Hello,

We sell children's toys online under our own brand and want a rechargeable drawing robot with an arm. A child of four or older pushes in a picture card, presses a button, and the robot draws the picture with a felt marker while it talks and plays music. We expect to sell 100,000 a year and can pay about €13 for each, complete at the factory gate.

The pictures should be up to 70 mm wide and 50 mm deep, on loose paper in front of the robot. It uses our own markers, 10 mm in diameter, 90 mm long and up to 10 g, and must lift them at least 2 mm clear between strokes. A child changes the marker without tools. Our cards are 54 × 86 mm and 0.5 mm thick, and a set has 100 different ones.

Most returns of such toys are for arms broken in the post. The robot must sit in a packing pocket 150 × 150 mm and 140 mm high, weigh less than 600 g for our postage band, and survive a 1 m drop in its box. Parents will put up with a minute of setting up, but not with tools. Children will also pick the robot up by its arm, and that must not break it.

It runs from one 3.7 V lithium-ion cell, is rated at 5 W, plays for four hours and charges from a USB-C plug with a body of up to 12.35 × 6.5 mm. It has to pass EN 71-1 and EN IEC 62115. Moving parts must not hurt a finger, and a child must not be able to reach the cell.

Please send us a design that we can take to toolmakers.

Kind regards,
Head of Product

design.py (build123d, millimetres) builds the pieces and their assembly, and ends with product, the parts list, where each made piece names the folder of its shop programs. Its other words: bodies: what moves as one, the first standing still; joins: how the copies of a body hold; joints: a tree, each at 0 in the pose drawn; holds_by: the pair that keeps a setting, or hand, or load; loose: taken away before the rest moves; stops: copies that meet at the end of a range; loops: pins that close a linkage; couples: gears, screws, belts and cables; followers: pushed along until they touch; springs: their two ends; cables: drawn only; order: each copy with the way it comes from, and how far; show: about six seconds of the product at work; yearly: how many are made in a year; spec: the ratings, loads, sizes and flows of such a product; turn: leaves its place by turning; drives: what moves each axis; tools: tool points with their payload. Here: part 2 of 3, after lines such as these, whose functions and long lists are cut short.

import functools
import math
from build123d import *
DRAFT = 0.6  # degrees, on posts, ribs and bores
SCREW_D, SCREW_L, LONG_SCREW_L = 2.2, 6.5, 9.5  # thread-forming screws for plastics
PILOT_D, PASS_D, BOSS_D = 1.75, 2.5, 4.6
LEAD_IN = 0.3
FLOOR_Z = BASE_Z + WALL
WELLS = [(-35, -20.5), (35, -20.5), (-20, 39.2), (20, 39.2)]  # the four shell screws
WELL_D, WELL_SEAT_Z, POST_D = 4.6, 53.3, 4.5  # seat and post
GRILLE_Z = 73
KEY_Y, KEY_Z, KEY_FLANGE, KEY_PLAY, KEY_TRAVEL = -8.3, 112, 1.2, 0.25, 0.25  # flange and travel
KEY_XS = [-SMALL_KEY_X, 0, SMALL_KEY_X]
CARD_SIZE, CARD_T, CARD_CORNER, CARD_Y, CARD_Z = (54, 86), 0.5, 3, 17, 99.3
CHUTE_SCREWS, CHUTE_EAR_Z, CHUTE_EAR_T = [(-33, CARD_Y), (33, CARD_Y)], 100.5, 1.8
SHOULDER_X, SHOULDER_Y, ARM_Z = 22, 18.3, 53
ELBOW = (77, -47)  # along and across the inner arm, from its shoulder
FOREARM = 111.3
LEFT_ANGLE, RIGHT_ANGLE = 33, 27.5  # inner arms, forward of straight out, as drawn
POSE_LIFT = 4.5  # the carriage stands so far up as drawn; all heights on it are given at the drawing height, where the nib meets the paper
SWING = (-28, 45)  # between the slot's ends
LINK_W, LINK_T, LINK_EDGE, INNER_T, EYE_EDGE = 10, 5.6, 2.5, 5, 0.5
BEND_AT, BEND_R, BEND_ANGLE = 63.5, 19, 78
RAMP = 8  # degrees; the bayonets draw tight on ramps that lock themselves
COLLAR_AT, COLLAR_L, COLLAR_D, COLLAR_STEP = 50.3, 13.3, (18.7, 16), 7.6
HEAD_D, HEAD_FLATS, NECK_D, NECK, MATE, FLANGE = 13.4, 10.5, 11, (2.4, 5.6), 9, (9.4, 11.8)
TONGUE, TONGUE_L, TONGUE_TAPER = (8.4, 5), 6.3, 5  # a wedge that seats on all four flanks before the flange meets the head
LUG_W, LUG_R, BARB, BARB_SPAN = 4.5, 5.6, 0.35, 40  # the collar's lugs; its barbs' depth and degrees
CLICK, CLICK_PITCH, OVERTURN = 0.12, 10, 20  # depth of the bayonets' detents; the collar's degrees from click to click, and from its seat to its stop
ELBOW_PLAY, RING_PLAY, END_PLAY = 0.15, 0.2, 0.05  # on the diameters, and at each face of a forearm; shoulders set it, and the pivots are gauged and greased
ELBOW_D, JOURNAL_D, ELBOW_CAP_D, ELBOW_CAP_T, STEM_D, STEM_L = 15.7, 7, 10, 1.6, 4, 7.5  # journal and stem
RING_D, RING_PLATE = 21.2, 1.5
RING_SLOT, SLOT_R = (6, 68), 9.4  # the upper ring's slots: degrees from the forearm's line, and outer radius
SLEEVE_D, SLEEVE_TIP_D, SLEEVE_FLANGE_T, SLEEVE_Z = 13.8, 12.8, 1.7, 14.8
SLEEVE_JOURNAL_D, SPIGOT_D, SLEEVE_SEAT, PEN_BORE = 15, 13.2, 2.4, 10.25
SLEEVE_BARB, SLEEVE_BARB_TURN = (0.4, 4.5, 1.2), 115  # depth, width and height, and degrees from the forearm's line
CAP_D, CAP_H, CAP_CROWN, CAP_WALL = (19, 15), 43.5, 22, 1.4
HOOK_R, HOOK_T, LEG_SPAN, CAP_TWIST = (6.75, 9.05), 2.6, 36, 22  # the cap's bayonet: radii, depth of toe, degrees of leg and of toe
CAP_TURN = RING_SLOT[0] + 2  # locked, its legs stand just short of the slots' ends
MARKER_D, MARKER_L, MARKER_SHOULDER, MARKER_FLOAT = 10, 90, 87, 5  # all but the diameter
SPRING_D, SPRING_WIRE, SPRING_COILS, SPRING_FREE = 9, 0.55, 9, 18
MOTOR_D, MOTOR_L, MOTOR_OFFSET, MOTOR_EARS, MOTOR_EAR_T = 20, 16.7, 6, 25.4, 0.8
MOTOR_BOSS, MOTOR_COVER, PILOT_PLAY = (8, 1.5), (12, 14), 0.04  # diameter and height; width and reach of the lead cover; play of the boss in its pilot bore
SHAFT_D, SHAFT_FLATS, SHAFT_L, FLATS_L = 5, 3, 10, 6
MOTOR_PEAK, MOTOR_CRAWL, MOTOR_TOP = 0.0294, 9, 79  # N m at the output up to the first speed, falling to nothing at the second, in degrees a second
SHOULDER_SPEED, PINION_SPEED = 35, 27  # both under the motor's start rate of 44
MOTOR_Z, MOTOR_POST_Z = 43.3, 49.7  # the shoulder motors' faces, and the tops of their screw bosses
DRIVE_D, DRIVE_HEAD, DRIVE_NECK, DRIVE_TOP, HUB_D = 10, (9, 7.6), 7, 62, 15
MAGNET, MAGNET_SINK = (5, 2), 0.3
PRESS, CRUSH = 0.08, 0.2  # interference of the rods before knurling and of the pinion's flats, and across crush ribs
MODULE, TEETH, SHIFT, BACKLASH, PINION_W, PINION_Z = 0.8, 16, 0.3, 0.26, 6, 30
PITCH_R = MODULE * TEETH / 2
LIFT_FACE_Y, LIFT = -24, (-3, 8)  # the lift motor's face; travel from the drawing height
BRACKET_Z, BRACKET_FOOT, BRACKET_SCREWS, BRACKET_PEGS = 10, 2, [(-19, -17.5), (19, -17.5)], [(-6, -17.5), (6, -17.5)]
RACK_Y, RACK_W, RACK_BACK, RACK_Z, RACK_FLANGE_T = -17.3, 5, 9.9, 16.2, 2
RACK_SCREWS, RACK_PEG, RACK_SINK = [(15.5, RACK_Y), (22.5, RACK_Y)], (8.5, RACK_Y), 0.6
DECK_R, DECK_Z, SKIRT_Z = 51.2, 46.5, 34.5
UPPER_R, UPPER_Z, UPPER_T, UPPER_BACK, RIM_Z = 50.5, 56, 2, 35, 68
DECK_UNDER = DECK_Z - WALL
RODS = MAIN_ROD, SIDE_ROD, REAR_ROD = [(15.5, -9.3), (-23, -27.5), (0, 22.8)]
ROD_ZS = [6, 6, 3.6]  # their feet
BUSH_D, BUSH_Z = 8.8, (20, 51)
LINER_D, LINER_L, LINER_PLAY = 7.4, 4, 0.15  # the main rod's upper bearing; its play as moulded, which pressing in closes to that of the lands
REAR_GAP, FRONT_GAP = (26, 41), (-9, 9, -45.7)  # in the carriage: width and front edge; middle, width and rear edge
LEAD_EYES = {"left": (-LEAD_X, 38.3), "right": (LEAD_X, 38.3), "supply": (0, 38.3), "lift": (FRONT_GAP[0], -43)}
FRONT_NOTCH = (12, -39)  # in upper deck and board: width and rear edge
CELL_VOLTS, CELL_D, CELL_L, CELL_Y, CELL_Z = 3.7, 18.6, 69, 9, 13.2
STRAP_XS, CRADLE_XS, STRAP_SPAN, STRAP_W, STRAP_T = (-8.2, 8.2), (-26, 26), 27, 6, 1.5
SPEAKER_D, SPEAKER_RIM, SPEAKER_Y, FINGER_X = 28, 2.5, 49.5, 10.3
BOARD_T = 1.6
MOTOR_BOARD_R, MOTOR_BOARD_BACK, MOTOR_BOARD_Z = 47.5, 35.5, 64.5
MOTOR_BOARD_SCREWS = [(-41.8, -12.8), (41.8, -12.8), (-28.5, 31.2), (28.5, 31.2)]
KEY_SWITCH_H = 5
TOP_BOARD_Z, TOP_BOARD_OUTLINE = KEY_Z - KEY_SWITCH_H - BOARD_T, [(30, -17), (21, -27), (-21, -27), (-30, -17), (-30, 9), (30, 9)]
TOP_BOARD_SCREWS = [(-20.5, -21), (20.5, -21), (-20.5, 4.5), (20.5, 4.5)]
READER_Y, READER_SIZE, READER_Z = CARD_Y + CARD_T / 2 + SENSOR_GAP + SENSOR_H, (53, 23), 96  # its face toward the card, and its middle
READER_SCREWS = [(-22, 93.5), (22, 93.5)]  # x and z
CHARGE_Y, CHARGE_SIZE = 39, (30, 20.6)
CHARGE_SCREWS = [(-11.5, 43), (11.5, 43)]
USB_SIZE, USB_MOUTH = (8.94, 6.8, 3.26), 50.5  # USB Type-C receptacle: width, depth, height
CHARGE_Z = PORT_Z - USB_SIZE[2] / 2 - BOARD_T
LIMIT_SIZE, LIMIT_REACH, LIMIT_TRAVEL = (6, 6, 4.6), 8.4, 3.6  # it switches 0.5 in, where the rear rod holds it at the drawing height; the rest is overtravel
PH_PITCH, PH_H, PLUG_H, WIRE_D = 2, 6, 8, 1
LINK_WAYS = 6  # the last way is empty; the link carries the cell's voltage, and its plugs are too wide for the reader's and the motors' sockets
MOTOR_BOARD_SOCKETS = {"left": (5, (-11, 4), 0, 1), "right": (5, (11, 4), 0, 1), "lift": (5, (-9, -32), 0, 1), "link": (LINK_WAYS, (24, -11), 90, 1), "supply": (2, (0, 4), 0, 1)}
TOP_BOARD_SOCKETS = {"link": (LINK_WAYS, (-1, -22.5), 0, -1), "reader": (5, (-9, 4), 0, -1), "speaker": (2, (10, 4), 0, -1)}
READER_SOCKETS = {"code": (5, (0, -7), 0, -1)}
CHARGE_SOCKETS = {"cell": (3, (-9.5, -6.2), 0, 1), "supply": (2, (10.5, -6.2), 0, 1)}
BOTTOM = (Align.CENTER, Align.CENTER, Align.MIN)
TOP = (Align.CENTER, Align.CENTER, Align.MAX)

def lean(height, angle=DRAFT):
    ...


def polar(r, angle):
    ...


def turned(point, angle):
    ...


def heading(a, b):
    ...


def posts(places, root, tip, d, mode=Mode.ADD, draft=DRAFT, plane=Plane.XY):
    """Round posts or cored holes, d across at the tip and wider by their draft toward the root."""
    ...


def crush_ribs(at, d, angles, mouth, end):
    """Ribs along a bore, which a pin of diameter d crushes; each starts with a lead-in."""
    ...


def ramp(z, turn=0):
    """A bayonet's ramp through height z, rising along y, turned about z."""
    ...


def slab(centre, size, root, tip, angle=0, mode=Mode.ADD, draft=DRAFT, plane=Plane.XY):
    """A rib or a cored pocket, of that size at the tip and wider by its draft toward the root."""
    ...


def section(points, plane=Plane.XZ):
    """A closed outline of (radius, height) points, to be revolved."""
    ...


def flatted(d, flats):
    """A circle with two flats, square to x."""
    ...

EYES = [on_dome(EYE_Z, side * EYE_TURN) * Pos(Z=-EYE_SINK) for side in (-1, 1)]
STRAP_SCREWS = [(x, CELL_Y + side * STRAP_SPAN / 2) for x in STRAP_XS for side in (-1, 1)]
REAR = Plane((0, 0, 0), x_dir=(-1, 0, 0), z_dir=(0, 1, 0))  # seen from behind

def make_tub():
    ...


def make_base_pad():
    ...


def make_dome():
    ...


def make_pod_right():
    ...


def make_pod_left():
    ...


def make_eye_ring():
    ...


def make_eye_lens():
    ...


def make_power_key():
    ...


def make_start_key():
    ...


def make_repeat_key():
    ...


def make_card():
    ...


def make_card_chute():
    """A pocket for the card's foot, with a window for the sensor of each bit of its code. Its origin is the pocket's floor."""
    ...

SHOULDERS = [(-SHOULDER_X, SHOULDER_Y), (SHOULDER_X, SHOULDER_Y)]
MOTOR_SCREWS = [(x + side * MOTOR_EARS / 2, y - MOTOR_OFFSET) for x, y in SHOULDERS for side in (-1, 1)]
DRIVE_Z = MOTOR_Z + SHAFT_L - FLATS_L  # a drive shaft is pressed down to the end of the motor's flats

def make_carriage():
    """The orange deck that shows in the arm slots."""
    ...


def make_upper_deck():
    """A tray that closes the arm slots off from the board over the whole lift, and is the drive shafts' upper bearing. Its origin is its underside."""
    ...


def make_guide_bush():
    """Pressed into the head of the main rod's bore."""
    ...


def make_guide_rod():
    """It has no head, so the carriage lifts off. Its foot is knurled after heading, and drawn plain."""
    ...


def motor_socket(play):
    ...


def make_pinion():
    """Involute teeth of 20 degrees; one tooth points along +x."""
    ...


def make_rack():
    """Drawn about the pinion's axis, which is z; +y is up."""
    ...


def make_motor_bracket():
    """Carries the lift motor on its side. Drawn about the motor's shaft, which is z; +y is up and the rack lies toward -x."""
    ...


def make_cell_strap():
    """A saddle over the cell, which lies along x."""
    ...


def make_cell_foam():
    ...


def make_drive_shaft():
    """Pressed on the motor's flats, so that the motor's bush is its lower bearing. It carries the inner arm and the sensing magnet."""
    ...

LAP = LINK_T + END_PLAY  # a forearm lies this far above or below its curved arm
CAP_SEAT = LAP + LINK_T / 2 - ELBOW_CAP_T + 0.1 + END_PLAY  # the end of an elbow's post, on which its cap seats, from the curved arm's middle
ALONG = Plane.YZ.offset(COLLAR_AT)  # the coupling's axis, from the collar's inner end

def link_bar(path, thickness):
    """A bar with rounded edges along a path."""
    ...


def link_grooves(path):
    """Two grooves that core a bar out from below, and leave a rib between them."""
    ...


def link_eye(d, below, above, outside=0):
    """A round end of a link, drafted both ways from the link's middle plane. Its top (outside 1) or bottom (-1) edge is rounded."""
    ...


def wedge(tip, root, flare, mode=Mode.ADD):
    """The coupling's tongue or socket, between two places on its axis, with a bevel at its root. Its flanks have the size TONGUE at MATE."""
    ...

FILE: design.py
def make_inner_arm():
    """From the drive shaft out through the slot, to the bayonet head of the coupling."""
    r, half = HEAD_D / 2, INNER_T / 2
    end, flat = ((size - CRUSH) / 2 + 0.6 for size in DRIVE_HEAD)
    ribs = [(0, -end), (0, end), *[(u * flat, v * 1.4) for u in (-1, 1) for v in (-1, 1)]]
    with BuildPart() as stop:
        revolve(section([(0, NECK[0] - 0.2), (r, NECK[0] - 0.2), (r, NECK[1] + 1), (0, NECK[1] + 1)]), Axis.Z, 90)
        split(bisect_by=Plane.YZ.rotated((0, 0, -OVERTURN)).offset(LUG_W / 2))
    with BuildPart() as lobe:
        revolve(section([(0, NECK[1] - 1), (r, NECK[1] - 1), (r, MATE - LEAD_IN), (r - LEAD_IN, MATE), (0, MATE)]), Axis.Z, 180)
        split(bisect_by=ramp(NECK[1], 90))
        add(stop.part)
    with BuildPart() as arm:
        add(link_bar(Edge.make_line((4, 0), (COLLAR_AT + 1, 0)), INNER_T))
        add(link_eye(HUB_D, half, half))
        outline = [(0.2, 0), (0.5, r), (NECK[0] - 0.1, r), (NECK[0], NECK_D / 2), (NECK[1] + 1.5, NECK_D / 2), (NECK[1] + 1.5, 0)]
        revolve(section([(COLLAR_AT + s, y) for s, y in outline], Plane.XY), Axis.X)
        # grooves in the neck hold the collar's pips, click by click; each lobe has a ramp and ends in a stop
        with Locations(ALONG.offset(NECK[0] + 0.4)):
            with Locations([polar(NECK_D / 2 - CLICK + 0.5, turn + k) for turn in (90, 270) for k in range(-OVERTURN, OVERTURN + 2 * CLICK_PITCH, CLICK_PITCH)]):
                Cylinder(0.53, NECK[1] - NECK[0] + 0.2, align=BOTTOM, mode=Mode.SUBTRACT)
        add([ALONG.location * Rot(Z=turn) * lobe.part for turn in (0, 180)])
        # flats let the collar's lugs pass; the tapered socket takes the curved arm's tongue without play
        with Locations(ALONG.offset(NECK[0] + 0.2)), GridLocations(HEAD_FLATS + 4, 0, 2, 1):
            Box(4, HEAD_D, MATE, align=BOTTOM, mode=Mode.SUBTRACT)
        wedge(MATE - TONGUE_L - 0.6, MATE, LEAD_IN, Mode.SUBTRACT)
        # the hub sits on the shaft's flats without play, on six crush ribs
        extrude(Pos(Z=-half) * flatted(*(size + 0.1 for size in DRIVE_HEAD)), INNER_T, taper=DRAFT, mode=Mode.SUBTRACT)
        chamfer(arm.edges(Select.LAST).group_by(Axis.Z)[0].filter_by(lambda edge: edge.center().length < HUB_D / 2 - 1), LEAD_IN)
        posts(ribs, half, 1 - half, 1.2)
        posts(ribs, 1 - half, 0.4 - half, 0.7, draft=22)
    return arm.part


def make_collar():
    """A quarter turn draws two lugs up the ramps behind the inner arm's head, and two barbs press the curved arm's wedge home. The wide end's thin wall is the spring of the detent."""
    bore, (big, small), step = HEAD_D / 2 + 0.1, (d / 2 for d in COLLAR_D), COLLAR_STEP - 1.4
    foot, catch = NECK[0] + 0.8, HEAD_D / 2 - BARB
    with BuildPart() as lug:
        with Locations((LUG_R, 0, foot)):
            Box(bore + 0.5 - LUG_R, LUG_W, NECK[1], align=(Align.MIN, Align.CENTER, Align.MIN))
        with Locations((NECK_D / 2 - CLICK + 0.5, 0, foot)):
            Cylinder(0.5, NECK[1], align=BOTTOM)
        split(bisect_by=ramp(NECK[1]), keep=Keep.BOTTOM)
        revolve(Rot(Z=-20) * section([(bore, foot), (small + 0.2, foot), (small + 0.2, step + 0.4), (bore, step + 0.4)]), Axis.Z, 40)
    with BuildPart() as barb:
        revolve(Rot(Z=-BARB_SPAN / 2) * section([(catch, FLANGE[1]), (bore + 0.4, FLANGE[1]), (bore + 0.4, COLLAR_L - 0.1), (bore + 0.1, COLLAR_L - 0.1), (catch, FLANGE[1] + 0.5)]), Axis.Z, BARB_SPAN)
    with BuildPart() as collar:
        revolve(section([(small + 0.1, 0), (big - 0.4, 0), (big - lean(COLLAR_STEP), 0.4), (big, COLLAR_STEP - 0.8), (small + 0.6, COLLAR_STEP), (small + lean(5.7), COLLAR_STEP),
                         (small, COLLAR_L - 0.3), (small - 0.3, COLLAR_L), (bore, COLLAR_L), (bore + lean(COLLAR_L - step), step + 0.4), (bore + 0.5, step), (small, step - 0.4)]), Axis.Z)
        add([Rot(Z=turn) * lug.part for turn in (0, 180)])
        add([Rot(Z=turn) * barb.part for turn in (90, 270)])
        # two notches in the rim show where the collar is locked
        with GridLocations(2 * big, 0, 2, 1):
            Box(3, 1.4, 0.8, align=BOTTOM, mode=Mode.SUBTRACT)
    return collar.part


def curved_path(side, start, short=0):
    """The curved arm's centre line, ending short of the elbow by so much."""
    x, y = polar(BEND_R, 90 - BEND_ANGLE)
    with BuildLine() as path:
        straight = Line((start, 0), (BEND_AT, 0))
        bend = TangentArc(straight @ 1, (BEND_AT + x, side * (y - BEND_R)), tangent=(1, 0))
        tail = TangentArc(bend @ 1, (ELBOW[0], side * ELBOW[1]), tangent=bend % 1, mode=Mode.PRIVATE)
        add(tail.edge().trim(0, 1 - short / tail.length))
    return path.wire()


def curved_arm(side):
    """side -1: the left arm, whose post points up; side 1: the right arm, the same turned over. Both are grooved from below."""
    elbow, r, face, floor = (ELBOW[0], -ELBOW[1]), HEAD_D / 2, LINK_T / 2, CAP_SEAT - STEM_L - 0.5
    with BuildPart() as blank:
        add(link_bar(curved_path(-1, COLLAR_AT + FLANGE[0] + 1, 3), LINK_T))
        add(Pos(elbow) * link_eye(ELBOW_D, face, face, -1))
        # the elbow's hollow post, in a cored disc; its ribs grip the cap with three quarters of the usual crush, which the thin journal bears; its swelling takes up part of the elbow's play
        posts([elbow], face, CAP_SEAT, JOURNAL_D)
        chamfer(blank.edges().group_by(Axis.Z)[-1], LEAD_IN)
        revolve(Pos(elbow) * section([(4.3, face), (6.3, face), (6.2, face - 3.8), (4.4, face - 3.8)]), Axis((*elbow, 0), (0, 0, 1)), mode=Mode.SUBTRACT)
        posts([elbow], CAP_SEAT, floor, STEM_D + 0.05, Mode.SUBTRACT)
        crush_ribs(elbow, STEM_D + CRUSH / 4, range(45, 360, 90), CAP_SEAT, floor)
        # the coupling's flange and its cored wedge
        revolve(section([(COLLAR_AT + s, y) for s, y in ((FLANGE[0], 0), (FLANGE[0], r - LEAD_IN), (FLANGE[0] + LEAD_IN, r), (FLANGE[1], r), (FLANGE[1] + 0.15, 0))], Plane.XY), Axis.X)
        wedge(MATE - TONGUE_L, FLANGE[0], 0.45)
        slab((0, 0), (3.4, 1.2), MATE - TONGUE_L, MATE - 1, mode=Mode.SUBTRACT, plane=ALONG)
    with BuildPart() as arm:
        add(blank.part.rotate(Axis.X, 90 + 90 * side))
        add(link_grooves(curved_path(side, BEND_AT - 0.9, ELBOW_D / 2 + 0.3)), mode=Mode.SUBTRACT)
    return arm.part


def make_curved_arm_left():
    return curved_arm(-1)


def make_curved_arm_right():
    return curved_arm(1)


def make_elbow_cap():
    """Its stem is pressed into the post until its head seats on the post's end, which sets the forearm's end play."""
    r = STEM_D / 2
    with BuildPart() as cap:
        revolve(section([(0, 0), (0, ELBOW_CAP_T), (ELBOW_CAP_D / 2 - 0.3, ELBOW_CAP_T), (ELBOW_CAP_D / 2, ELBOW_CAP_T - 0.3), (ELBOW_CAP_D / 2, 0),
                         (r, 0), (r - lean(STEM_L - 0.5, 0.1), 0.5 - STEM_L), (r - 0.3, -STEM_L), (0.7, -STEM_L), (0.6, 0)]), Axis.Z)
    return cap.part


def forearm(up):
    """The bar and its elbow eye; the cap's recess is on the side away from the curved arm."""
    face, recess = -up * LINK_T / 2, up * (CAP_SEAT - LAP - END_PLAY)
    with BuildPart() as link:
        add(link_bar(Edge.make_line((5, 0), (FOREARM - 7.5, 0)), LINK_T))
        add(link_grooves(Edge.make_line((ELBOW_D / 2 + 0.2, 0), (FOREARM - RING_D / 2 - 0.2, 0))), mode=Mode.SUBTRACT)
        add(link_eye(ELBOW_D, LINK_T / 2, LINK_T / 2, up))
        posts([(0, 0)], face, recess, JOURNAL_D + ELBOW_PLAY, Mode.SUBTRACT)
        posts([(0, 0)], -face, recess, ELBOW_CAP_D + 0.3, Mode.SUBTRACT)
        posts([(0, 0)], face, face + up * 0.4, JOURNAL_D + ELBOW_PLAY, Mode.SUBTRACT, 45)
    return link.part


def sector(below, above, start, end):
    """Room beside the pen's bore, between two angles."""
    with BuildPart() as room:
        revolve(Rot(Z=start) * section([(0.5, below), (SLOT_R + lean(LINK_T / 2 - below), below), (SLOT_R + lean(LINK_T / 2 - above), above), (0.5, above)]), Axis.Z, end - start)
    return room.part


def make_upper_forearm():
    """The left forearm. Its ring holds the sleeve and has the two slots of the cap's bayonet."""
    top, ring, (depth, width, height) = LINK_T / 2, (FOREARM, 0), SLEEVE_BARB
    with BuildPart() as keyhole:
        # the toe runs on under the plate, whose edge is the leg's stop; a bead in the wall is the detent
        add(sector(-top, top - 0.8, CAP_TURN - CAP_TWIST - 4, RING_SLOT[0] + 10))
        split(bisect_by=ramp(top - RING_PLATE, CAP_TURN), keep=Keep.BOTTOM)
        add(sector(-top, top, *RING_SLOT))
        with Locations(Rot(Z=RING_SLOT[0]) * Pos(0, 0, top - RING_PLATE)):
            Box(SLOT_R - 0.1, 0.6, 0.6, rotation=(45, 0, 0), align=(Align.MIN, Align.CENTER, Align.CENTER))
        posts([polar(HOOK_R[1] + 0.6, CAP_TURN + LEG_SPAN / 2 + 3.5)], top, -top, 1, Mode.SUBTRACT, 0.1)
    with BuildPart() as link:
        add(forearm(1))
        add(Pos(ring) * link_eye(RING_D, top, top, 1))
        posts([ring], -top, top, SPIGOT_D + 0.05, Mode.SUBTRACT)
        add([Pos(ring) * Rot(Z=turn) * keyhole.part for turn in (0, 180)], mode=Mode.SUBTRACT)
        # the sleeve's barbs come up two channels and snap into two pockets; four ribs hold it without play
        for mouth, floor in ((-top, top - height - 1.2), (top, top - height)):
            slab(ring, (SPIGOT_D + 2 * depth + 0.2, width + 0.3), mouth, floor, SLEEVE_BARB_TURN, Mode.SUBTRACT)
        crush_ribs(ring, SPIGOT_D, [SLEEVE_BARB_TURN + turn + side * 35 for turn in (0, 180) for side in (-1, 1)], -top, top)
    return link.part


def make_lower_forearm():
    """The right forearm. Its tall ring turns on the sleeve, between the flange and the upper ring."""
    top, ring = LINK_T / 2, (FOREARM, 0)
    with BuildPart() as link:
        add(forearm(-1))
        add(Pos(ring) * link_eye(RING_D, top, top + LAP))
        posts([ring], -top, top + LAP, SLEEVE_JOURNAL_D + RING_PLAY, Mode.SUBTRACT)
        posts([ring], -top, 0.5 - top, SLEEVE_JOURNAL_D + RING_PLAY, Mode.SUBTRACT, 45)
    return link.part


RING_TOP = ARM_Z + LAP + LINK_T / 2
SLEEVE_FLANGE_Z = ARM_Z - LAP - LINK_T / 2 - END_PLAY
SPRING_L = RING_TOP + CAP_H - CAP_WALL - 1 - MARKER_SHOULDER


def make_pen_sleeve():
    """The pen pivot's pin. Its journal ends in a shoulder that seats under the upper ring and sets the end play. A cone at its foot centres the marker."""
    flange, top, journal, spigot = SLEEVE_FLANGE_Z - SLEEVE_Z, RING_TOP - SLEEVE_Z, SLEEVE_JOURNAL_D / 2, SPIGOT_D / 2
    under, shoulder, (depth, width, height) = flange - SLEEVE_FLANGE_T, top - LINK_T, SLEEVE_BARB
    with BuildPart() as barbs:
        revolve(section([(spigot - 0.3, top - height), (spigot + depth, top - height), (spigot + depth, top - height + 0.3), (spigot - 0.1, top), (spigot - 0.3, top)], Plane.YZ), Axis.Z)
        Box(RING_D, width, top, align=BOTTOM, mode=Mode.INTERSECT)
    with BuildPart() as sleeve:
        with BuildSketch(Plane.YZ) as outline:
            Polygon((3.8, 0), (SLEEVE_TIP_D / 2, 0), (SLEEVE_D / 2, under), (RING_D / 2 - 0.1, under), (RING_D / 2, flange), (journal + lean(shoulder - flange), flange),
                    (journal, shoulder - 0.15), (journal - 0.15, shoulder), (spigot, shoulder), (spigot - lean(LINK_T), top - LEAD_IN), (spigot - 0.2, top),
                    (PEN_BORE / 2 + lean(top, 0.55), top), (PEN_BORE / 2, SLEEVE_SEAT + (PEN_BORE - MARKER_D) / 2), (3.8, SLEEVE_SEAT + 3.8 - MARKER_D / 2), align=None)
            fillet(outline.vertices().group_by(Axis.Y)[0].sort_by(Axis.X)[-1], 1.2)
            fillet(outline.vertices().filter_by(lambda v: abs(v.Y - under) < 0.01).sort_by(Axis.X)[-1], EYE_EDGE)
        revolve(axis=Axis.Z)
        add(barbs.part)
    return sleeve.part


def hook_throat():
    """The room over a toe of the cap's bayonet, with a round root."""
    with BuildPart() as throat:
        with BuildSketch(Plane.YZ.offset(HOOK_R[0] - 1.5)) as outline:
            Polygon((0, 0), (-4.5, 0), (-4.5, -RING_PLATE - lean(4.5, RAMP)), (0, -RING_PLATE), align=None)
            fillet(outline.vertices().group_by(Axis.X)[-1].sort_by(Axis.Y)[0], 0.4)
        extrude(amount=2 * RING_D)
    return throat.part


def make_pen_cap():
    """Covers the marker and seats its spring. Turned clockwise, two hooks draw it down on the upper ring and click in against the slots' ends."""
    foot, head = (d / 2 for d in CAP_D)
    ceiling, rim = CAP_H - CAP_WALL - 1, CAP_H - CAP_CROWN + math.sqrt(CAP_CROWN**2 - head**2)
    run_out = 36  # where the pads over the hooks end in the wall
    (inner, outer), sole, middle = HOOK_R, -RING_PLATE - HOOK_T, (LEG_SPAN - CAP_TWIST) / 2
    with BuildPart() as root:
        revolve(Rot(Z=middle - 60) * section([(inner, 0), (foot - 0.8, 0), (head - 0.4, run_out), (inner - lean(run_out), run_out)]), Axis.Z, 120)
        slab(polar(foot, middle), (foot, 8), run_out, 0, middle, Mode.INTERSECT)
    with BuildPart() as hook:
        outline = [(inner, 0), (inner + lean(sole), sole + LEAD_IN), (inner + LEAD_IN, sole), (outer - LEAD_IN, sole), (outer - lean(sole), sole + LEAD_IN), (outer, 0)]
        revolve(Rot(Z=-CAP_TWIST) * section(outline), Axis.Z, CAP_TWIST + LEG_SPAN)
        add(hook_throat(), mode=Mode.SUBTRACT)
        posts([polar(outer + CLICK - 0.4, LEG_SPAN / 2)], 0, sole + LEAD_IN, 1, draft=0.1)
    with BuildPart() as cap:
        with BuildSketch(Plane.YZ) as outline:
            with BuildLine():
                wall = Polyline((0, ceiling), (head - CAP_WALL, ceiling), (foot - CAP_WALL, 0), (foot, 0), (head, rim))
                RadiusArc(wall @ 1, (0, CAP_H), -CAP_CROWN)
                Line((0, CAP_H), (0, ceiling))
            make_face()
            fillet(outline.vertices().filter_by(lambda v: abs(v.X - head) < 0.01), 1.4)
        revolve(axis=Axis.Z)
        add([Rot(Z=turn) * part for turn in (0, 180) for part in (root.part, hook.part)])
        # a hollow spigot grips the spring's top coil, guides the rest and ends the marker's float
        grip, stop = (SPRING_D + CRUSH) / 2 - SPRING_WIRE, MARKER_L + MARKER_FLOAT - RING_TOP
        revolve(section([(2.1, ceiling), (grip, ceiling), (grip, ceiling - 1.5), (grip - 0.3, ceiling - 2.5), (grip - 0.45, stop), (2.25, stop)], Plane.YZ), Axis.Z)
    return cap.part


def make_pen_spring():
    """A coil spring, drawn as its envelope."""
    with BuildPart() as spring:
        Cylinder(SPRING_D / 2, SPRING_L, align=BOTTOM)
        Cylinder(SPRING_D / 2 - SPRING_WIRE, SPRING_L, align=BOTTOM, mode=Mode.SUBTRACT)
    return spring.part


# ---- Boards, bare ----


def bare_board(outline, screws):
    with BuildPart() as board:
        extrude(outline, BOARD_T)
        with Locations(screws):
            Hole(PASS_D / 2)
    return board.part


def top_board_outline():
    with BuildSketch() as outline:
        Polygon(TOP_BOARD_OUTLINE[::-1], align=None)
        fillet(outline.vertices(), 2)
    return outline.sketch


def plain_outline(size):
    with BuildSketch() as outline:
        RectangleRounded(*size, 1.5)
    return outline.sketch


def charge_board_outline():
    with BuildSketch() as outline:
        add(plain_outline(CHARGE_SIZE))
        with Locations([(side * (CHARGE_SIZE[0] / 2 - 1), CHARGE_SIZE[1] / 2) for side in (-1, 1)]):
            RectangleRounded(11, 6.6, 1, mode=Mode.SUBTRACT)
    return outline.sketch


def motor_board_outline():
    """A disc that clears the speaker, the leads and the dome's posts."""
    with BuildSketch() as outline:
        Circle(MOTOR_BOARD_R)
        with Locations((0, MOTOR_BOARD_BACK)):
            Rectangle(2 * MOTOR_BOARD_R, 20, align=(Align.CENTER, Align.MIN), mode=Mode.SUBTRACT)
        with Locations((FRONT_GAP[0], FRONT_NOTCH[1])):
            RectangleRounded(FRONT_NOTCH[0], 20, 2, align=(Align.CENTER, Align.MAX), mode=Mode.SUBTRACT)
        for well in WELLS[:2]:
            angle = heading((0, 0), well)
            with Locations(polar(math.hypot(*well) + 6, angle)):
                SlotCenterToCenter(12, WELL_D + 4.2, angle, mode=Mode.SUBTRACT)
    return outline.sketch


READER_HOLES = [(x, z - READER_Z) for x, z in READER_SCREWS]
CHARGE_HOLES = [(x, y - CHARGE_Y) for x, y in CHARGE_SCREWS]


def make_motor_board():
    return bare_board(motor_board_outline(), MOTOR_BOARD_SCREWS)


def make_top_board():
    return bare_board(top_board_outline(), TOP_BOARD_SCREWS)


def make_reader_board():
    return bare_board(plain_outline(READER_SIZE), READER_HOLES)


def make_charge_board():
    return bare_board(charge_board_outline(), CHARGE_HOLES)


# ---- Bought parts ----


def make_motor():
    """The shaft's axis is z, the mounting face z = 0."""
    with BuildPart() as motor:
        with Locations((0, -MOTOR_OFFSET)):
            Cylinder(MOTOR_D / 2, MOTOR_L, align=TOP)
        fillet(motor.edges().group_by(Axis.Z)[0], 0.8)
        with BuildSketch():
            with Locations((0, -MOTOR_OFFSET)):
                SlotCenterToCenter(MOTOR_EARS, 5.6)
                with GridLocations(MOTOR_EARS, 0, 2, 1):
                    Circle(1.25, mode=Mode.SUBTRACT)
        extrude(amount=-MOTOR_EAR_T)
        with Locations((0, -MOTOR_OFFSET, -1)):
            Box(*MOTOR_COVER, MOTOR_L - 3, align=(Align.CENTER, Align.MAX, Align.MAX))
        Cylinder(MOTOR_BOSS[0] / 2, MOTOR_BOSS[1], align=BOTTOM)
        with Locations((0, 0, -4)):
            Cylinder(SHAFT_D / 2 + 0.03, 6, align=BOTTOM, mode=Mode.SUBTRACT)
    return motor.part


def make_motor_shaft():
    with BuildPart() as shaft:
        with Locations((0, 0, -4)):
            Cylinder(SHAFT_D / 2, SHAFT_L - FLATS_L + 4, align=BOTTOM)
        extrude(motor_socket(0), SHAFT_L)
        chamfer(shaft.edges().group_by(Axis.Z)[-1], LEAD_IN)
    return shaft.part


def make_screw(length):
    """Pan head with a cross recess; the shank points to -z."""
    r = SCREW_D / 2
    with BuildPart() as screw:
        revolve(section([(0, -length), (0.2, -length), (r, 1.76 - length), (r, 0), (2.1, 0), (2.1, 1.06), (1.4, 1.83), (0, 1.83)]), Axis.Z)
        with Locations((0, 0, 1.83)):
            for angle in (0, 90):
                Box(2.2, 0.5, 1, rotation=(0, 0, angle), align=TOP, mode=Mode.SUBTRACT)
    return screw.part


def make_magnet():
    with BuildPart() as magnet:
        Cylinder(MAGNET[0] / 2, MAGNET[1], align=BOTTOM)
        chamfer(magnet.edges().filter_by(GeomType.CIRCLE), 0.15)
    return magnet.part


def make_cell():
    with BuildPart() as cell:
        Cylinder(CELL_D / 2, CELL_L, rotation=(0, 90, 0))
        fillet(cell.edges().filter_by(GeomType.CIRCLE), 1)
    return cell.part


def make_speaker():
    """Its front is z = 0, its magnet toward +z."""
    r = SPEAKER_D / 2
    with BuildPart() as speaker:
        revolve(section([(0, 0.9), (r - 2, 0.6), (r - 1.5, 0), (r, 0), (r, SPEAKER_RIM), (r - 3, SPEAKER_RIM), (7.5, 3.6), (7.5, 6), (0, 6)]), Axis.Z)
    return speaker.part


def socket_length(ways):
    return (ways - 1) * PH_PITCH + 3.9


def make_socket(ways):
    """JST PH top-entry header; the slot in one wall keys the plug."""
    with BuildPart() as socket:
        with Locations((0, -0.55)):
            Box(socket_length(ways), 4.5, PH_H, align=BOTTOM)
        with Locations((0, -0.55, 1.5)):
            Box(socket_length(ways) - 1, 3.5, PH_H, align=BOTTOM, mode=Mode.SUBTRACT)
        with Locations((0, 1.5, 2.5)):
            Box(socket_length(ways) - 4.5, 1, PH_H, align=BOTTOM, mode=Mode.SUBTRACT)
    return socket.part


def make_plug(ways):
    """JST PH crimp housing, drawn as mated."""
    with BuildPart() as plug:
        with Locations((0, -0.55, 1.5)):
            Box(socket_length(ways) - 0.96, 3.54, PH_H - 1.5, align=BOTTOM)
        with Locations((0, -0.55, PH_H + 0.1)):
            Box(socket_length(ways) - 0.1, 4.5, PLUG_H - PH_H - 0.1, align=BOTTOM)
        with Locations((0, 0.4, 2.7)):
            Box(socket_length(ways) - 4.7, 2.6, PH_H - 2, align=BOTTOM)
    return plug.part


def make_usb_socket():
    """USB Type-C receptacle; its mouth is y = 0, its seat on the board z = 0."""
    width, depth, height = USB_SIZE
    with BuildPart() as socket:
        with BuildSketch(Plane.XZ):
            with Locations((0, height / 2)):
                SlotOverall(width, height)
        extrude(amount=depth)
        with BuildSketch(Plane.XZ):
            with Locations((0, height / 2)):
                SlotOverall(8.34, 2.56)
                Rectangle(6.69, 0.7, mode=Mode.SUBTRACT)
        extrude(amount=6.2, mode=Mode.SUBTRACT)
    return socket.part


def switch_case(size, plunger_d):
    with BuildPart() as case:
        Box(*size, align=BOTTOM)
        with Locations((0, 0, 0.3)):
            Cylinder(plunger_d / 2 + 0.05, size[2], align=BOTTOM, mode=Mode.SUBTRACT)
    return case.part


def switch_plunger(d, reach, travel):
    with BuildPart() as plunger:
        with Locations((0, 0, reach)):
            Cylinder(d / 2, reach - travel - 0.3, align=TOP)
    return plunger.part


def make_key_switch():
    return switch_case((6, 6, 3.5), 3.5)


def make_key_plunger():
    return switch_plunger(3.5, KEY_SWITCH_H, KEY_TRAVEL)


def make_limit_switch():
    return switch_case(LIMIT_SIZE, 2)


def make_limit_plunger():
    return switch_plunger(2, LIMIT_REACH, LIMIT_TRAVEL)


def make_marker():
    """The felt pen's barrel; its nib touches the paper at z = 0."""
    r, seat = MARKER_D / 2, SLEEVE_Z + SLEEVE_SEAT
    with BuildPart() as marker:
        revolve(section([(0, 5.5), (2.4, 5.5), (2.6, 11.3), (3.5, 13.3), (3.6, seat - 0.6), (r - 0.6, seat - 0.6), (r, seat), (r, MARKER_SHOULDER - 2), (0, MARKER_SHOULDER - 2)]), Axis.Z)
    return marker.part


def make_marker_nib():
    with BuildPart() as nib:
        revolve(section([(0, 0), (0.35, 0), (1.2, 2), (1.6, 4), (1.6, 5.5), (0, 5.5)]), Axis.Z)
    return nib.part


def make_marker_plug():
    r = MARKER_D / 2
    with BuildPart() as plug:
        revolve(section([(0, MARKER_SHOULDER - 2), (r, MARKER_SHOULDER - 2), (r, MARKER_SHOULDER), (3.8, MARKER_SHOULDER), (3.7, MARKER_L), (0, MARKER_L)]), Axis.Z)
        fillet(plug.edges().group_by(Axis.Z)[-1], 1)
    return plug.part


# ---- Where everything stands ----


def elbow_at(side, angle):
    x, y = turned(ELBOW, -angle)
    return (side * (SHOULDER_X + x), SHOULDER_Y + y)


def pen_at(left, right):
    span = math.dist(left, right)
    return tuple(a + b for a, b in zip(left, polar(FOREARM, heading(left, right) - math.degrees(math.acos(span / 2 / FOREARM)))))


ELBOWS = [elbow_at(-1, LEFT_ANGLE), elbow_at(1, RIGHT_ANGLE)]
PEN = pen_at(*ELBOWS)
ARM_TURNS = [180 + LEFT_ANGLE, -RIGHT_ANGLE]
FOREARM_TURNS = [heading(elbow, PEN) for elbow in ELBOWS]
RAISED = Pos(Z=POSE_LIFT)
ARMS = [RAISED * Location((*at, ARM_Z), (0, 0, turn)) for at, turn in zip(SHOULDERS, ARM_TURNS)]
LIFT_MOTOR = Pos(0, LIFT_FACE_Y, PINION_Z) * REAR.location
LIFT_SHAFT = LIFT_MOTOR * Rot(Z=-math.degrees(POSE_LIFT / PITCH_R))
FLIP = Rot(X=180)
MOTOR_BOARD, TOP_BOARD, CHARGE_BOARD = RAISED * Pos(Z=MOTOR_BOARD_Z), Pos(Z=TOP_BOARD_Z), Pos(0, CHARGE_Y, CHARGE_Z)
READER_BOARD = Pos(0, READER_Y + BOARD_T, READER_Z) * Plane.XZ.location
LIMIT_SWITCH = MOTOR_BOARD * Pos(REAR_ROD) * FLIP
SOCKETS = {f"{board} {name}": (ways, place * Pos(*at, BOARD_T * (side > 0)) * Rot(Z=turn) * Rot(Y=90 - 90 * side))
           for board, place, sockets in (("motor", MOTOR_BOARD, MOTOR_BOARD_SOCKETS), ("top", TOP_BOARD, TOP_BOARD_SOCKETS),
                                         ("reader", READER_BOARD, READER_SOCKETS), ("charge", CHARGE_BOARD, CHARGE_SOCKETS))
           for name, (ways, at, turn, side) in sockets.items()}
SOCKET_WAYS = sorted({ways for ways, _ in SOCKETS.values()})
SCREWS = {
    "straps": [Pos(*p, CELL_Z + STRAP_T) for p in STRAP_SCREWS],
    "charge board": [Pos(*p, CHARGE_Z + BOARD_T) for p in CHARGE_SCREWS],
    "lift motor": [LIFT_MOTOR * Pos(side * MOTOR_EARS / 2, -MOTOR_OFFSET, -MOTOR_EAR_T) * FLIP for side in (-1, 1)],
    "bracket": [Pos(*p, BRACKET_Z + BRACKET_FOOT) for p in BRACKET_SCREWS],
    "shoulder motors": [RAISED * Pos(*p, MOTOR_Z - MOTOR_EAR_T) * FLIP for p in MOTOR_SCREWS],
    "rack": [RAISED * Pos(*p, DECK_Z - RACK_SINK) for p in RACK_SCREWS],
    "top board": [Pos(*p, TOP_BOARD_Z) * FLIP for p in TOP_BOARD_SCREWS],
    "reader board": [Pos(x, READER_Y + BOARD_T, z) * REAR.location for x, z in READER_SCREWS],
    "chute": [Pos(*p, CHUTE_EAR_Z) * FLIP for p in CHUTE_SCREWS],
}
LONG_SCREWS = {
    "motor board": [MOTOR_BOARD * Pos(*p, BOARD_T) for p in MOTOR_BOARD_SCREWS],
    "shells": [Pos(*p, WELL_SEAT_Z) * FLIP for p in WELLS],
}


def sockets_of(ways):
    return [place for count, place in SOCKETS.values() if count == ways]


if __name__ == "__main__":
    screw, long_screw, motor, motor_shaft = make_screw(SCREW_L), make_screw(LONG_SCREW_L), make_motor(), make_motor_shaft()
    eye_ring, eye_lens, rod, strap, magnet = make_eye_ring(), make_eye_lens(), make_guide_rod(), make_cell_strap(), make_magnet()
    drive_shaft, arm, collar, elbow_cap = make_drive_shaft(), make_inner_arm(), make_collar(), make_elbow_cap()
    key_switch, key_plunger = make_key_switch(), make_key_plunger()
    socket, plug = ({ways: make(ways) for ways in SOCKET_WAYS} for make in (make_socket, make_plug))
    assembly = Compound(children=[
        Location() * make_tub(),  # Tub-1
        Location() * make_base_pad(),  # Base pad-1
        Location() * make_dome(),  # Dome-1
        Location() * make_pod_left(),  # Pod left-1
        Location() * make_pod_right(),  # Pod right-1
        *[place * eye_ring for place in EYES],  # Eye ring
        *[place * eye_lens for place in EYES],  # Eye lens
        Pos(KEY_XS[0], KEY_Y, KEY_Z) * make_power_key(),  # Power key-1
        Pos(KEY_XS[1], KEY_Y, KEY_Z) * make_start_key(),  # Start key-1
        Pos(KEY_XS[2], KEY_Y, KEY_Z) * make_repeat_key(),  # Repeat key-1
        TOP_BOARD * make_top_board(),  # Top board-1
        *[Pos(x, KEY_Y, TOP_BOARD_Z + BOARD_T) * key_switch for x in KEY_XS],  # Key switch
        *[Pos(x, KEY_Y, TOP_BOARD_Z + BOARD_T) * key_plunger for x in KEY_XS],  # Key plunger
        Pos(0, CARD_Y, CARD_Z) * make_card_chute(),  # Card chute-1
        READER_BOARD * make_reader_board(),  # Reader board-1
        Pos(0, CARD_Y + CARD_T / 2, CARD_Z + CARD_SIZE[1] / 2) * Plane.XZ.location * make_card(),  # Card-1

        Pos(0, SPEAKER_Y, GRILLE_Z) * Plane.XZ.location * make_speaker(),  # Speaker-1
        Pos(0, CELL_Y, FLOOR_Z) * make_cell_foam(),  # Cell foam-1
        Pos(0, CELL_Y, CELL_Z) * make_cell(),  # Cell-1
        *[Pos(x, CELL_Y, CELL_Z) * strap for x in STRAP_XS],  # Cell strap
        CHARGE_BOARD * make_charge_board(),  # Charge board-1
        Pos(0, USB_MOUTH, CHARGE_Z + BOARD_T) * make_usb_socket(),  # USB socket-1
        LIFT_MOTOR * make_motor_bracket(),  # Motor bracket-1
        *[RAISED * Pos(*at, MOTOR_Z) * motor for at in SHOULDERS],  # Motor
        LIFT_MOTOR * motor,  # Motor-3
        *[place * Pos(Z=MOTOR_Z - ARM_Z) * motor_shaft for place in ARMS],  # Motor shaft
        LIFT_SHAFT * motor_shaft,  # Motor shaft-3
        LIFT_SHAFT * Pos(Z=SHAFT_L - FLATS_L) * make_pinion(),  # Pinion-1
        RAISED * make_carriage(),  # Carriage-1
        RAISED * Pos(0, RACK_Y, PINION_Z) * Plane.XZ.location * make_rack(),  # Rack-1
        *[Pos(*at, z) * rod for at, z in zip(RODS, ROD_ZS)],  # Guide rod
        RAISED * Pos(*MAIN_ROD, BUSH_Z[1] - LINER_L) * make_guide_bush(),  # Guide bush-1
        RAISED * Pos(Z=UPPER_Z) * make_upper_deck(),  # Upper deck-1
        MOTOR_BOARD * make_motor_board(),  # Motor board-1
        LIMIT_SWITCH * make_limit_switch(),  # Limit switch-1
        LIMIT_SWITCH * make_limit_plunger(),  # Limit plunger-1
        *[place * Pos(Z=DRIVE_Z - ARM_Z) * drive_shaft for place in ARMS],  # Drive shaft
        *[place * Pos(Z=DRIVE_TOP - MAGNET[1] - MAGNET_SINK - ARM_Z) * magnet for place in ARMS],  # Magnet
        *[place * arm for place in ARMS],  # Inner arm
        *[place * ALONG.location * Rot(Z=90) * collar for place in ARMS],  # Collar
        ARMS[0] * make_curved_arm_left(),  # Curved arm left-1
        ARMS[1] * make_curved_arm_right(),  # Curved arm right-1
        RAISED * Pos(*ELBOWS[0], ARM_Z + CAP_SEAT) * elbow_cap,  # Elbow cap-1
        RAISED * Pos(*ELBOWS[1], ARM_Z - CAP_SEAT) * FLIP * elbow_cap,  # Elbow cap-2
        RAISED * Location((*ELBOWS[0], ARM_Z + LAP), (0, 0, FOREARM_TURNS[0])) * make_upper_forearm(),  # Upper forearm-1
        RAISED * Location((*ELBOWS[1], ARM_Z - LAP), (0, 0, FOREARM_TURNS[1])) * make_lower_forearm(),  # Lower forearm-1
        RAISED * Location((*PEN, SLEEVE_Z), (0, 0, FOREARM_TURNS[0] + SLEEVE_BARB_TURN)) * make_pen_sleeve(),  # Pen sleeve-1
        RAISED * Location((*PEN, RING_TOP), (0, 0, FOREARM_TURNS[0] + CAP_TURN)) * make_pen_cap(),  # Pen cap-1
        RAISED * Pos(*PEN, MARKER_SHOULDER) * make_pen_spring(),  # Pen spring-1
        RAISED * Pos(PEN) * make_marker(),  # Marker-1
        RAISED * Pos(PEN) * make_marker_nib(),  # Marker nib-1
        RAISED * Pos(PEN) * make_marker_plug(),  # Marker plug-1
        *[place * socket[2] for place in sockets_of(2)],  # Socket 2-way
        *[place * socket[3] for place in sockets_of(3)],  # Socket 3-way
        *[place * socket[5] for place in sockets_of(5)],  # Socket 5-way
        *[place * socket[6] for place in sockets_of(6)],  # Socket 6-way
        *[place * plug[2] for place in sockets_of(2)],  # Plug 2-way
        *[place * plug[3] for place in sockets_of(3)],  # Plug 3-way
        *[place * plug[5] for place in sockets_of(5)],  # Plug 5-way
        *[place * plug[6] for place in sockets_of(6)],  # Plug 6-way
        *[place * screw for places in SCREWS.values() for place in places],  # Screw
        *[place * long_screw for places in LONG_SCREWS.values() for place in places],  # Long screw
    ])


BLUE, ORANGE = "#4a8fd0 plastic", "#f5821e plastic"
UP, DOWN = [0, 0, 1], [0, 0, -1]
MOTOR = "geared stepper motor 20BYJ46 5 V 60 ohm, gearbox 1:85"
KEY_SWITCH, END_SWITCH, FELT_PEN = "tactile switch 6 x 6 x 5, 12 V 50 mA, 1.6 N", "detector switch 6 x 6, sprung long-travel plunger, 5 V 10 mA", "felt marker 10 x 90"


def made(folder, finish=BLUE, material="ABS", **more):
    return {"folder": folder, "material": material, "finish": finish, **more}


def numbered(piece, groups):
    """The copies of a piece, by the group that they belong to."""
    count = iter(range(1, 100))
    return {name: [f"{piece}-{next(count)}" for _ in places] for name, places in groups.items()}


def connector(part, name):
    ways = SOCKETS[name][0]
    return f"{part} {ways}-way-{[key for key, (count, _) in SOCKETS.items() if count == ways].index(name) + 1}"


def connectors(part, board):
    return [connector(part, name) for name in SOCKETS if name.startswith(board)]


def raised(x, y, z):
    """Where a point of the carriage or its arms stands as drawn."""
    return [x, y, z + POSE_LIFT]


def outward(side):
    return [*polar(1, ARM_TURNS[side]), 0]


SCREW = numbered("Screw", SCREWS) | numbered("Long screw", LONG_SCREWS)
KEYS = ["Power key", "Start key", "Repeat key"]
SIDES = ["left", "right"]
BOARDS = {"motor": "Motor board-1", "top": "Top board-1", "reader": "Reader board-1", "charge": "Charge board-1"}
LIFT_RATE = math.radians(PITCH_R)  # mm of lift for a degree of the pinion
LIFT_SPEED = PINION_SPEED * LIFT_RATE


def motor_torque(speed):
    """What the motor still gives at that speed."""
    return round(MOTOR_PEAK * (MOTOR_TOP - speed) / (MOTOR_TOP - MOTOR_CRAWL), 4)


def rack_force(torque):
    """Newtons at the rack, after the teeth's losses."""
    return round(torque / PITCH_R * 1000 * 0.93, 1)


def at_plug(body, name, way, empty=0):
    """A harness's end at the back of its plug, running out of it (way 1) or into it (-1), and the step from core to core. Empty ways are the plug's last."""
    back = Plane(SOCKETS[name][1] * Pos(-empty * PH_PITCH / 2, -0.55, PLUG_H))
    return [body, back.origin, back.z_dir * way, back.x_dir * PH_PITCH]


def harness(colours, *through):
    """A cable for each core. The cores run as a round bundle, and lie in a row at an end that gives its step."""
    count, cores = len(colours), [[] for _ in colours]
    radius = (WIRE_D + 0.05) / 2 / math.sin(math.pi / count)
    frame = Plane((0, 0, 0), z_dir=through[0][2])
    for body, point, way, *step in through:
        bend = frame.z_dir.cross(Vector(way))
        across = frame.x_dir.rotate(Axis((0, 0, 0), bend), frame.z_dir.get_angle(Vector(way))) if bend.length > 1e-6 else frame.x_dir
        frame = Plane(point, across, way)
        for k, core in enumerate(cores):
            at = frame.origin + Vector(step[0]) * (k - (count - 1) / 2) if step else frame.from_local_coords(polar(radius, 360 * k / count))
            core.append([body, [round(v, 2) for v in at], [round(v, 2) for v in frame.z_dir]])
    return [{"d": WIRE_D, "finish": f"{colour} plastic", "through": core} for colour, core in zip(colours, cores)]


def reach(x, y):
    """The two shoulders' values that bring the pen to x, y."""
    values, upper = {}, math.hypot(*ELBOW)
    for name, side, drawn in (("left shoulder", -1, LEFT_ANGLE), ("right shoulder", 1, RIGHT_ANGLE)):
        far = math.dist((SHOULDER_X, SHOULDER_Y), (side * x, y))
        spread = math.degrees(math.acos((upper**2 + far**2 - FOREARM**2) / (2 * upper * far)))
        values[name] = round(heading((0, 0), ELBOW) - heading((SHOULDER_X, SHOULDER_Y), (side * x, y)) - spread - drawn, 1)
    return values


def strokes(*points):
    poses = [reach(*point) for point in points]
    return [{"move": b, "seconds": math.ceil(20 * max(abs(b[name] - a[name]) for name in b) / SHOULDER_SPEED) / 20, "steady": True} for a, b in zip(poses, poses[1:])]


def pen_lift(start, end):
    return {"move": {"lift": round(end - POSE_LIFT, 1)}, "seconds": math.ceil(20 * abs(end - start) / LIFT_SPEED) / 20, "steady": True}


def over_board(name):
    """A harness's way from its eye at the carriage's rear, up and over the board to its plug."""
    (x, y), (plug_x, plug_y) = LEAD_EYES[name], MOTOR_BOARD_SOCKETS[name][1]
    return [["carriage", raised(x, y, DECK_UNDER), UP], ["carriage", raised(x, y, 64), UP], ["carriage", raised(x, y - 7, 71.5), [0, -1, 0]], ["carriage", raised(plug_x, plug_y + 15, 72.5), [0, -1, 0.4]],
            ["carriage", raised(plug_x, plug_y + 5, 79.5), [0, -1, 0]], at_plug("carriage", f"motor {name}", -1)]


LEADS = (SHOULDER_X - MOTOR_COVER[0] / 2, SHOULDER_Y - MOTOR_OFFSET - MOTOR_COVER[1] + 2, MOTOR_Z - MOTOR_L + 4)  # where they leave the right motor
PEN_UP = LIFT[1] - 0.2
PAIR, MOTOR_CORES, DATA_CORES = ["red", "black"], ["red", "blue", "pink", "yellow", "orange"], ["red", "black", "white", "green", "yellow"]
LINK_EMPTY = LINK_WAYS - len(DATA_CORES)
CAT_HEAD = [PEN, (-20, -150), (-36, -130), (-33, -96), (-14, -108), (14, -108), (33, -96), (36, -130), (20, -150), PEN]
CAT_NOSE = (0, -132)

product = {
    "name": "Card-reading drawing robot",
    "yearly": 100000,
    "pieces": {
        "Tub": made("tub"),
        "Dome": made("dome"),
        "Pod left": made("pod_left"),
        "Pod right": made("pod_right"),
        "Eye ring": made("eye_ring", "#dcd6ac plastic"),
        "Eye lens": made("eye_lens", "#17171c plastic"),
        "Power key": made("power_key", ORANGE),
        "Start key": made("start_key", ORANGE),
        "Repeat key": made("repeat_key", ORANGE),
        "Base pad": made("base_pad", "dark grey rubber", "rubber"),
        "Card": made("card", "#b4cfc8 paint", "card"),
        "Card chute": made("card_chute", "black plastic"),
        "Cell foam": made("cell_foam", "black foam", "foam"),
        "Cell strap": made("cell_strap", ORANGE),
        "Motor bracket": made("motor_bracket", ORANGE),
        "Carriage": made("carriage", ORANGE),
        "Upper deck": made("upper_deck", ORANGE),
        "Guide rod": made("guide_rod", "nickel", "cold-heading steel C10C"),
        "Guide bush": made("guide_bush", "white plastic", "acetal (POM)"),
        "Pinion": made("pinion", "white plastic", "acetal (POM)"),
        "Rack": made("rack", "white plastic", "PA6"),
        "Drive shaft": made("drive_shaft", "white plastic", "acetal (POM)"),
        "Inner arm": made("inner_arm"),
        "Collar": made("collar", ORANGE),
        "Curved arm left": made("curved_arm_left"),
        "Curved arm right": made("curved_arm_right"),
        "Upper forearm": made("upper_forearm"),
        "Lower forearm": made("lower_forearm"),
        "Elbow cap": made("elbow_cap"),
        "Pen sleeve": made("pen_sleeve"),
        "Pen cap": made("pen_cap"),
        "Pen spring": made("pen_spring", "stainless steel", "stainless steel 304"),
        "Motor board": made("motor_board", "green", "FR4"),
        "Top board": made("top_board", "green", "FR4"),
        "Reader board": made("reader_board", "green", "FR4"),
        "Charge board": made("charge_board", "green", "FR4"),
        "Motor": {"bought": MOTOR, "finish": "zinc steel", "material": "steel", "grams": 28},
        "Motor shaft": {"bought": MOTOR, "finish": "brass", "material": "brass", "grams": 2},
        "Cell": {"bought": "lithium-ion cell 18650 3.7 V 2400 mAh with protection circuit, thermistor and leads", "finish": "#2f6fd0 plastic", "grams": 46},
        "Speaker": {"bought": "speaker 28 mm 8 ohm 1 W", "finish": "black plastic", "grams": 7},
        "USB socket": {"bought": "USB Type-C receptacle, 6 pins, 5 V 3 A", "finish": "stainless steel", "grams": 0.7},
        "Key switch": {"bought": KEY_SWITCH, "finish": "black plastic", "grams": 0.25},
        "Key plunger": {"bought": KEY_SWITCH, "finish": "black plastic", "grams": 0.05},
        "Limit switch": {"bought": END_SWITCH, "finish": "black plastic", "grams": 0.25},
        "Limit plunger": {"bought": END_SWITCH, "finish": "white plastic", "grams": 0.02},
        "Magnet": {"bought": "neodymium magnet 5 x 2, magnetised across its diameter", "finish": "nickel", "material": "steel", "grams": 0.3},
        "Marker": {"bought": FELT_PEN, "finish": "white plastic", "material": "PP", "grams": 5},
        "Marker nib": {"bought": FELT_PEN, "finish": "black plastic", "grams": 0.1},
        "Marker plug": {"bought": FELT_PEN, "finish": "black plastic", "material": "PP", "grams": 0.3},
        **{f"Socket {ways}-way": {"bought": f"JST PH header B{ways}B-PH-K, 2 A", "finish": "white plastic", "material": "PA6", "grams": 0.08 * ways} for ways in SOCKET_WAYS},
        **{f"Plug {ways}-way": {"bought": f"JST PH plug PHR-{ways} with crimp contacts, 2 A", "finish": "white plastic", "material": "PA6", "grams": 0.07 * ways} for ways in SOCKET_WAYS},
        "Screw": {"bought": f"TAPPING {SCREW_D}x{SCREW_L}"},
        "Long screw": {"bought": f"TAPPING {SCREW_D}x{LONG_SCREW_L}"},
    },
    "bodies": {
        "frame": ["Tub-1"],
        "carriage": ["Carriage-1", "Guide bush-1", "Upper deck-1", "Rack-1", "Motor-1", "Motor-2", "Motor board-1", "Limit switch-1", *SCREW["shoulder motors"], *SCREW["rack"], *SCREW["motor board"],
                     *connectors("Socket", "motor"), *connectors("Plug", "motor")],
        "pinion": ["Pinion-1", "Motor shaft-3"],
        **{f"{side} arm": [f"{piece}-{k + 1}" for piece in ("Inner arm", "Drive shaft", "Motor shaft", "Magnet", "Collar", "Elbow cap")] + [f"Curved arm {side}-1"] for k, side in enumerate(SIDES)},
        "left forearm": ["Upper forearm-1", "Pen sleeve-1", "Pen cap-1", "Pen spring-1"],
        "right forearm": ["Lower forearm-1"],
        "marker": ["Marker-1", "Marker nib-1", "Marker plug-1"],
        **{name.lower(): [f"{name}-1", f"Key plunger-{k + 1}"] for k, name in enumerate(KEYS)},
        "limit plunger": ["Limit plunger-1"],
        "card": ["Card-1"],
    },
    "joins": [
        ["Base pad-1", "Tub-1", "glue"],
        ["Cell foam-1", "Tub-1", "glue"],
        *[[f"{piece}-1", "Dome-1", "glue"] for piece in ("Pod left", "Pod right")],
        *[[f"{piece}-{k}", "Dome-1", "glue"] for piece in ("Eye ring", "Eye lens") for k in (1, 2)],
        *[[f"Guide rod-{k}", "Tub-1", "press"] for k in (1, 2, 3)],
        *[[piece, "Carriage-1", "press"] for piece in ("Guide bush-1", "Upper deck-1")],
        *[[f"Key switch-{k}", "Top board-1", "solder"] for k in (1, 2, 3)],
        ["Limit switch-1", "Motor board-1", "solder"],
        ["USB socket-1", "Charge board-1", "solder"],
        *[[connector("Socket", name), BOARDS[name.split()[0]], "solder"] for name in SOCKETS],
        *[[connector("Plug", name), connector("Socket", name), "press"] for name in SOCKETS],  # keyed friction locks that unplug by hand
        ["Pinion-1", "Motor shaft-3", "press"],
        *[[f"{outer}-{k}", f"{inner}-{k}", kind] for k in (1, 2) for outer, inner, kind in
          (("Drive shaft", "Motor shaft", "press"), ("Inner arm", "Drive shaft", "press"), ("Magnet", "Drive shaft", "press"))],
        *[[f"Collar-{k + 1}", f"Curved arm {side}-1", "snap"] for k, side in enumerate(SIDES)],
        *[[f"Elbow cap-{k + 1}", f"Curved arm {side}-1", "press"] for k, side in enumerate(SIDES)],
        ["Pen sleeve-1", "Upper forearm-1", "snap"],
        ["Pen spring-1", "Pen cap-1", "press"],
        ["Speaker-1", "Dome-1", "glue"],
    ],
    "joints": [
        # The linkage is drawn unloaded. At the drawing height, where the limit switch trips, the nib carries its weight: about 0.2 N, less than the marker's spring gives.
        # Sag (1.9 mm at full reach) and the play of pivots, shoulders and guide (2.4) let the nib down, so that at PEN_UP it clears the paper by 3.5 mm; by 2.7 with the payload.
        {"name": "lift", "type": "slide", "on": "frame", "moves": "carriage", "at": raised(*MAIN_ROD, DECK_Z), "axis": UP, "range": [end - POSE_LIFT for end in LIFT]},
        {"name": "pinion", "type": "hinge", "on": "frame", "moves": "pinion", "at": [0, RACK_Y, PINION_Z], "axis": [0, -1, 0]},
        # Each shoulder has its whole swing; the controller never takes both far back, where the pen would meet the body.
        {"name": "left shoulder", "type": "hinge", "on": "carriage", "moves": "left arm", "at": raised(*SHOULDERS[0], ARM_Z), "axis": UP, "range": [end - LEFT_ANGLE for end in SWING]},
        {"name": "right shoulder", "type": "hinge", "on": "carriage", "moves": "right arm", "at": raised(*SHOULDERS[1], ARM_Z), "axis": DOWN, "range": [end - RIGHT_ANGLE for end in SWING]},
        {"name": "left elbow", "type": "hinge", "on": "left arm", "moves": "left forearm", "at": raised(*ELBOWS[0], ARM_Z + LAP), "axis": UP},
        {"name": "right elbow", "type": "hinge", "on": "right arm", "moves": "right forearm", "at": raised(*ELBOWS[1], ARM_Z - LAP), "axis": DOWN},
        {"name": "marker float", "type": "slide", "on": "left forearm", "moves": "marker", "at": raised(*PEN, ARM_Z), "axis": UP, "range": [0, MARKER_FLOAT]},
        *[{"name": name.lower(), "type": "slide", "on": "frame", "moves": name.lower(), "at": [x, KEY_Y, KEY_Z], "axis": DOWN, "range": [0, KEY_TRAVEL],
           "holds_by": [f"Key switch-{k + 1}", f"Key plunger-{k + 1}"]} for k, (name, x) in enumerate(zip(KEYS, KEY_XS))],
        {"name": "limit plunger", "type": "slide", "on": "carriage", "moves": "limit plunger", "at": raised(*REAR_ROD, MOTOR_BOARD_Z), "axis": UP, "range": [0, LIMIT_TRAVEL]},
        {"name": "card", "type": "slide", "on": "frame", "moves": "card", "at": [0, CARD_Y, CARD_Z], "axis": UP, "range": [0, 30], "loose": True},
    ],
    "loops": [{"between": ["left forearm", "right forearm"], "at": raised(*PEN, ARM_Z), "axis": UP}],
    "couples": [{"follows": "pinion", "drive": "lift", "ratio": 1 / LIFT_RATE, "between": ["Pinion-1", "Rack-1"]}],
    "followers": [{"joint": "limit plunger", "between": ["Limit plunger-1", "Guide rod-3"], "toward": -1}],
    "stops": [
        {"joint": "lift", "at": LIFT[0] - POSE_LIFT, "between": ["Carriage-1", "Tub-1"]},
        {"joint": "lift", "at": LIFT[1] - POSE_LIFT, "between": ["Upper deck-1", "Dome-1"]},
        {"joint": "marker float", "at": 0, "between": ["Marker-1", "Pen sleeve-1"]},
        {"joint": "marker float", "at": MARKER_FLOAT, "between": ["Marker plug-1", "Pen cap-1"]},
    ],
    "springs": [{"copy": "Pen spring-1", "from": ["marker", raised(*PEN, MARKER_SHOULDER)], "to": ["left forearm", raised(*PEN, MARKER_SHOULDER + SPRING_L)]}],
    # rated is what the motor gives at the listed speed; peak is what it gives at a crawl.
    # The lift raises 2 N: 2.3 N with the friction of its greased guide, 2.7 N if that runs dry. Its gearbox holds it when off. The shoulders' angle sensors sit behind the gearboxes, so the controller takes out their backlash.
    "drives": [
        {"joint": "lift", "by": ["Motor-3", "Motor shaft-3"], "rated": rack_force(motor_torque(PINION_SPEED)), "peak": rack_force(MOTOR_PEAK), "speed": round(LIFT_SPEED, 1), "brake": False},
        *[{"joint": f"{side} shoulder", "by": [f"Motor-{k + 1}", f"Motor shaft-{k + 1}"], "rated": motor_torque(SHOULDER_SPEED), "peak": MOTOR_PEAK, "speed": SHOULDER_SPEED, "brake": False} for k, side in enumerate(SIDES)],
    ],
    "tools": [{"on": "Marker nib-1", "at": raised(*PEN, 0), "payload_kg": 0.01}],
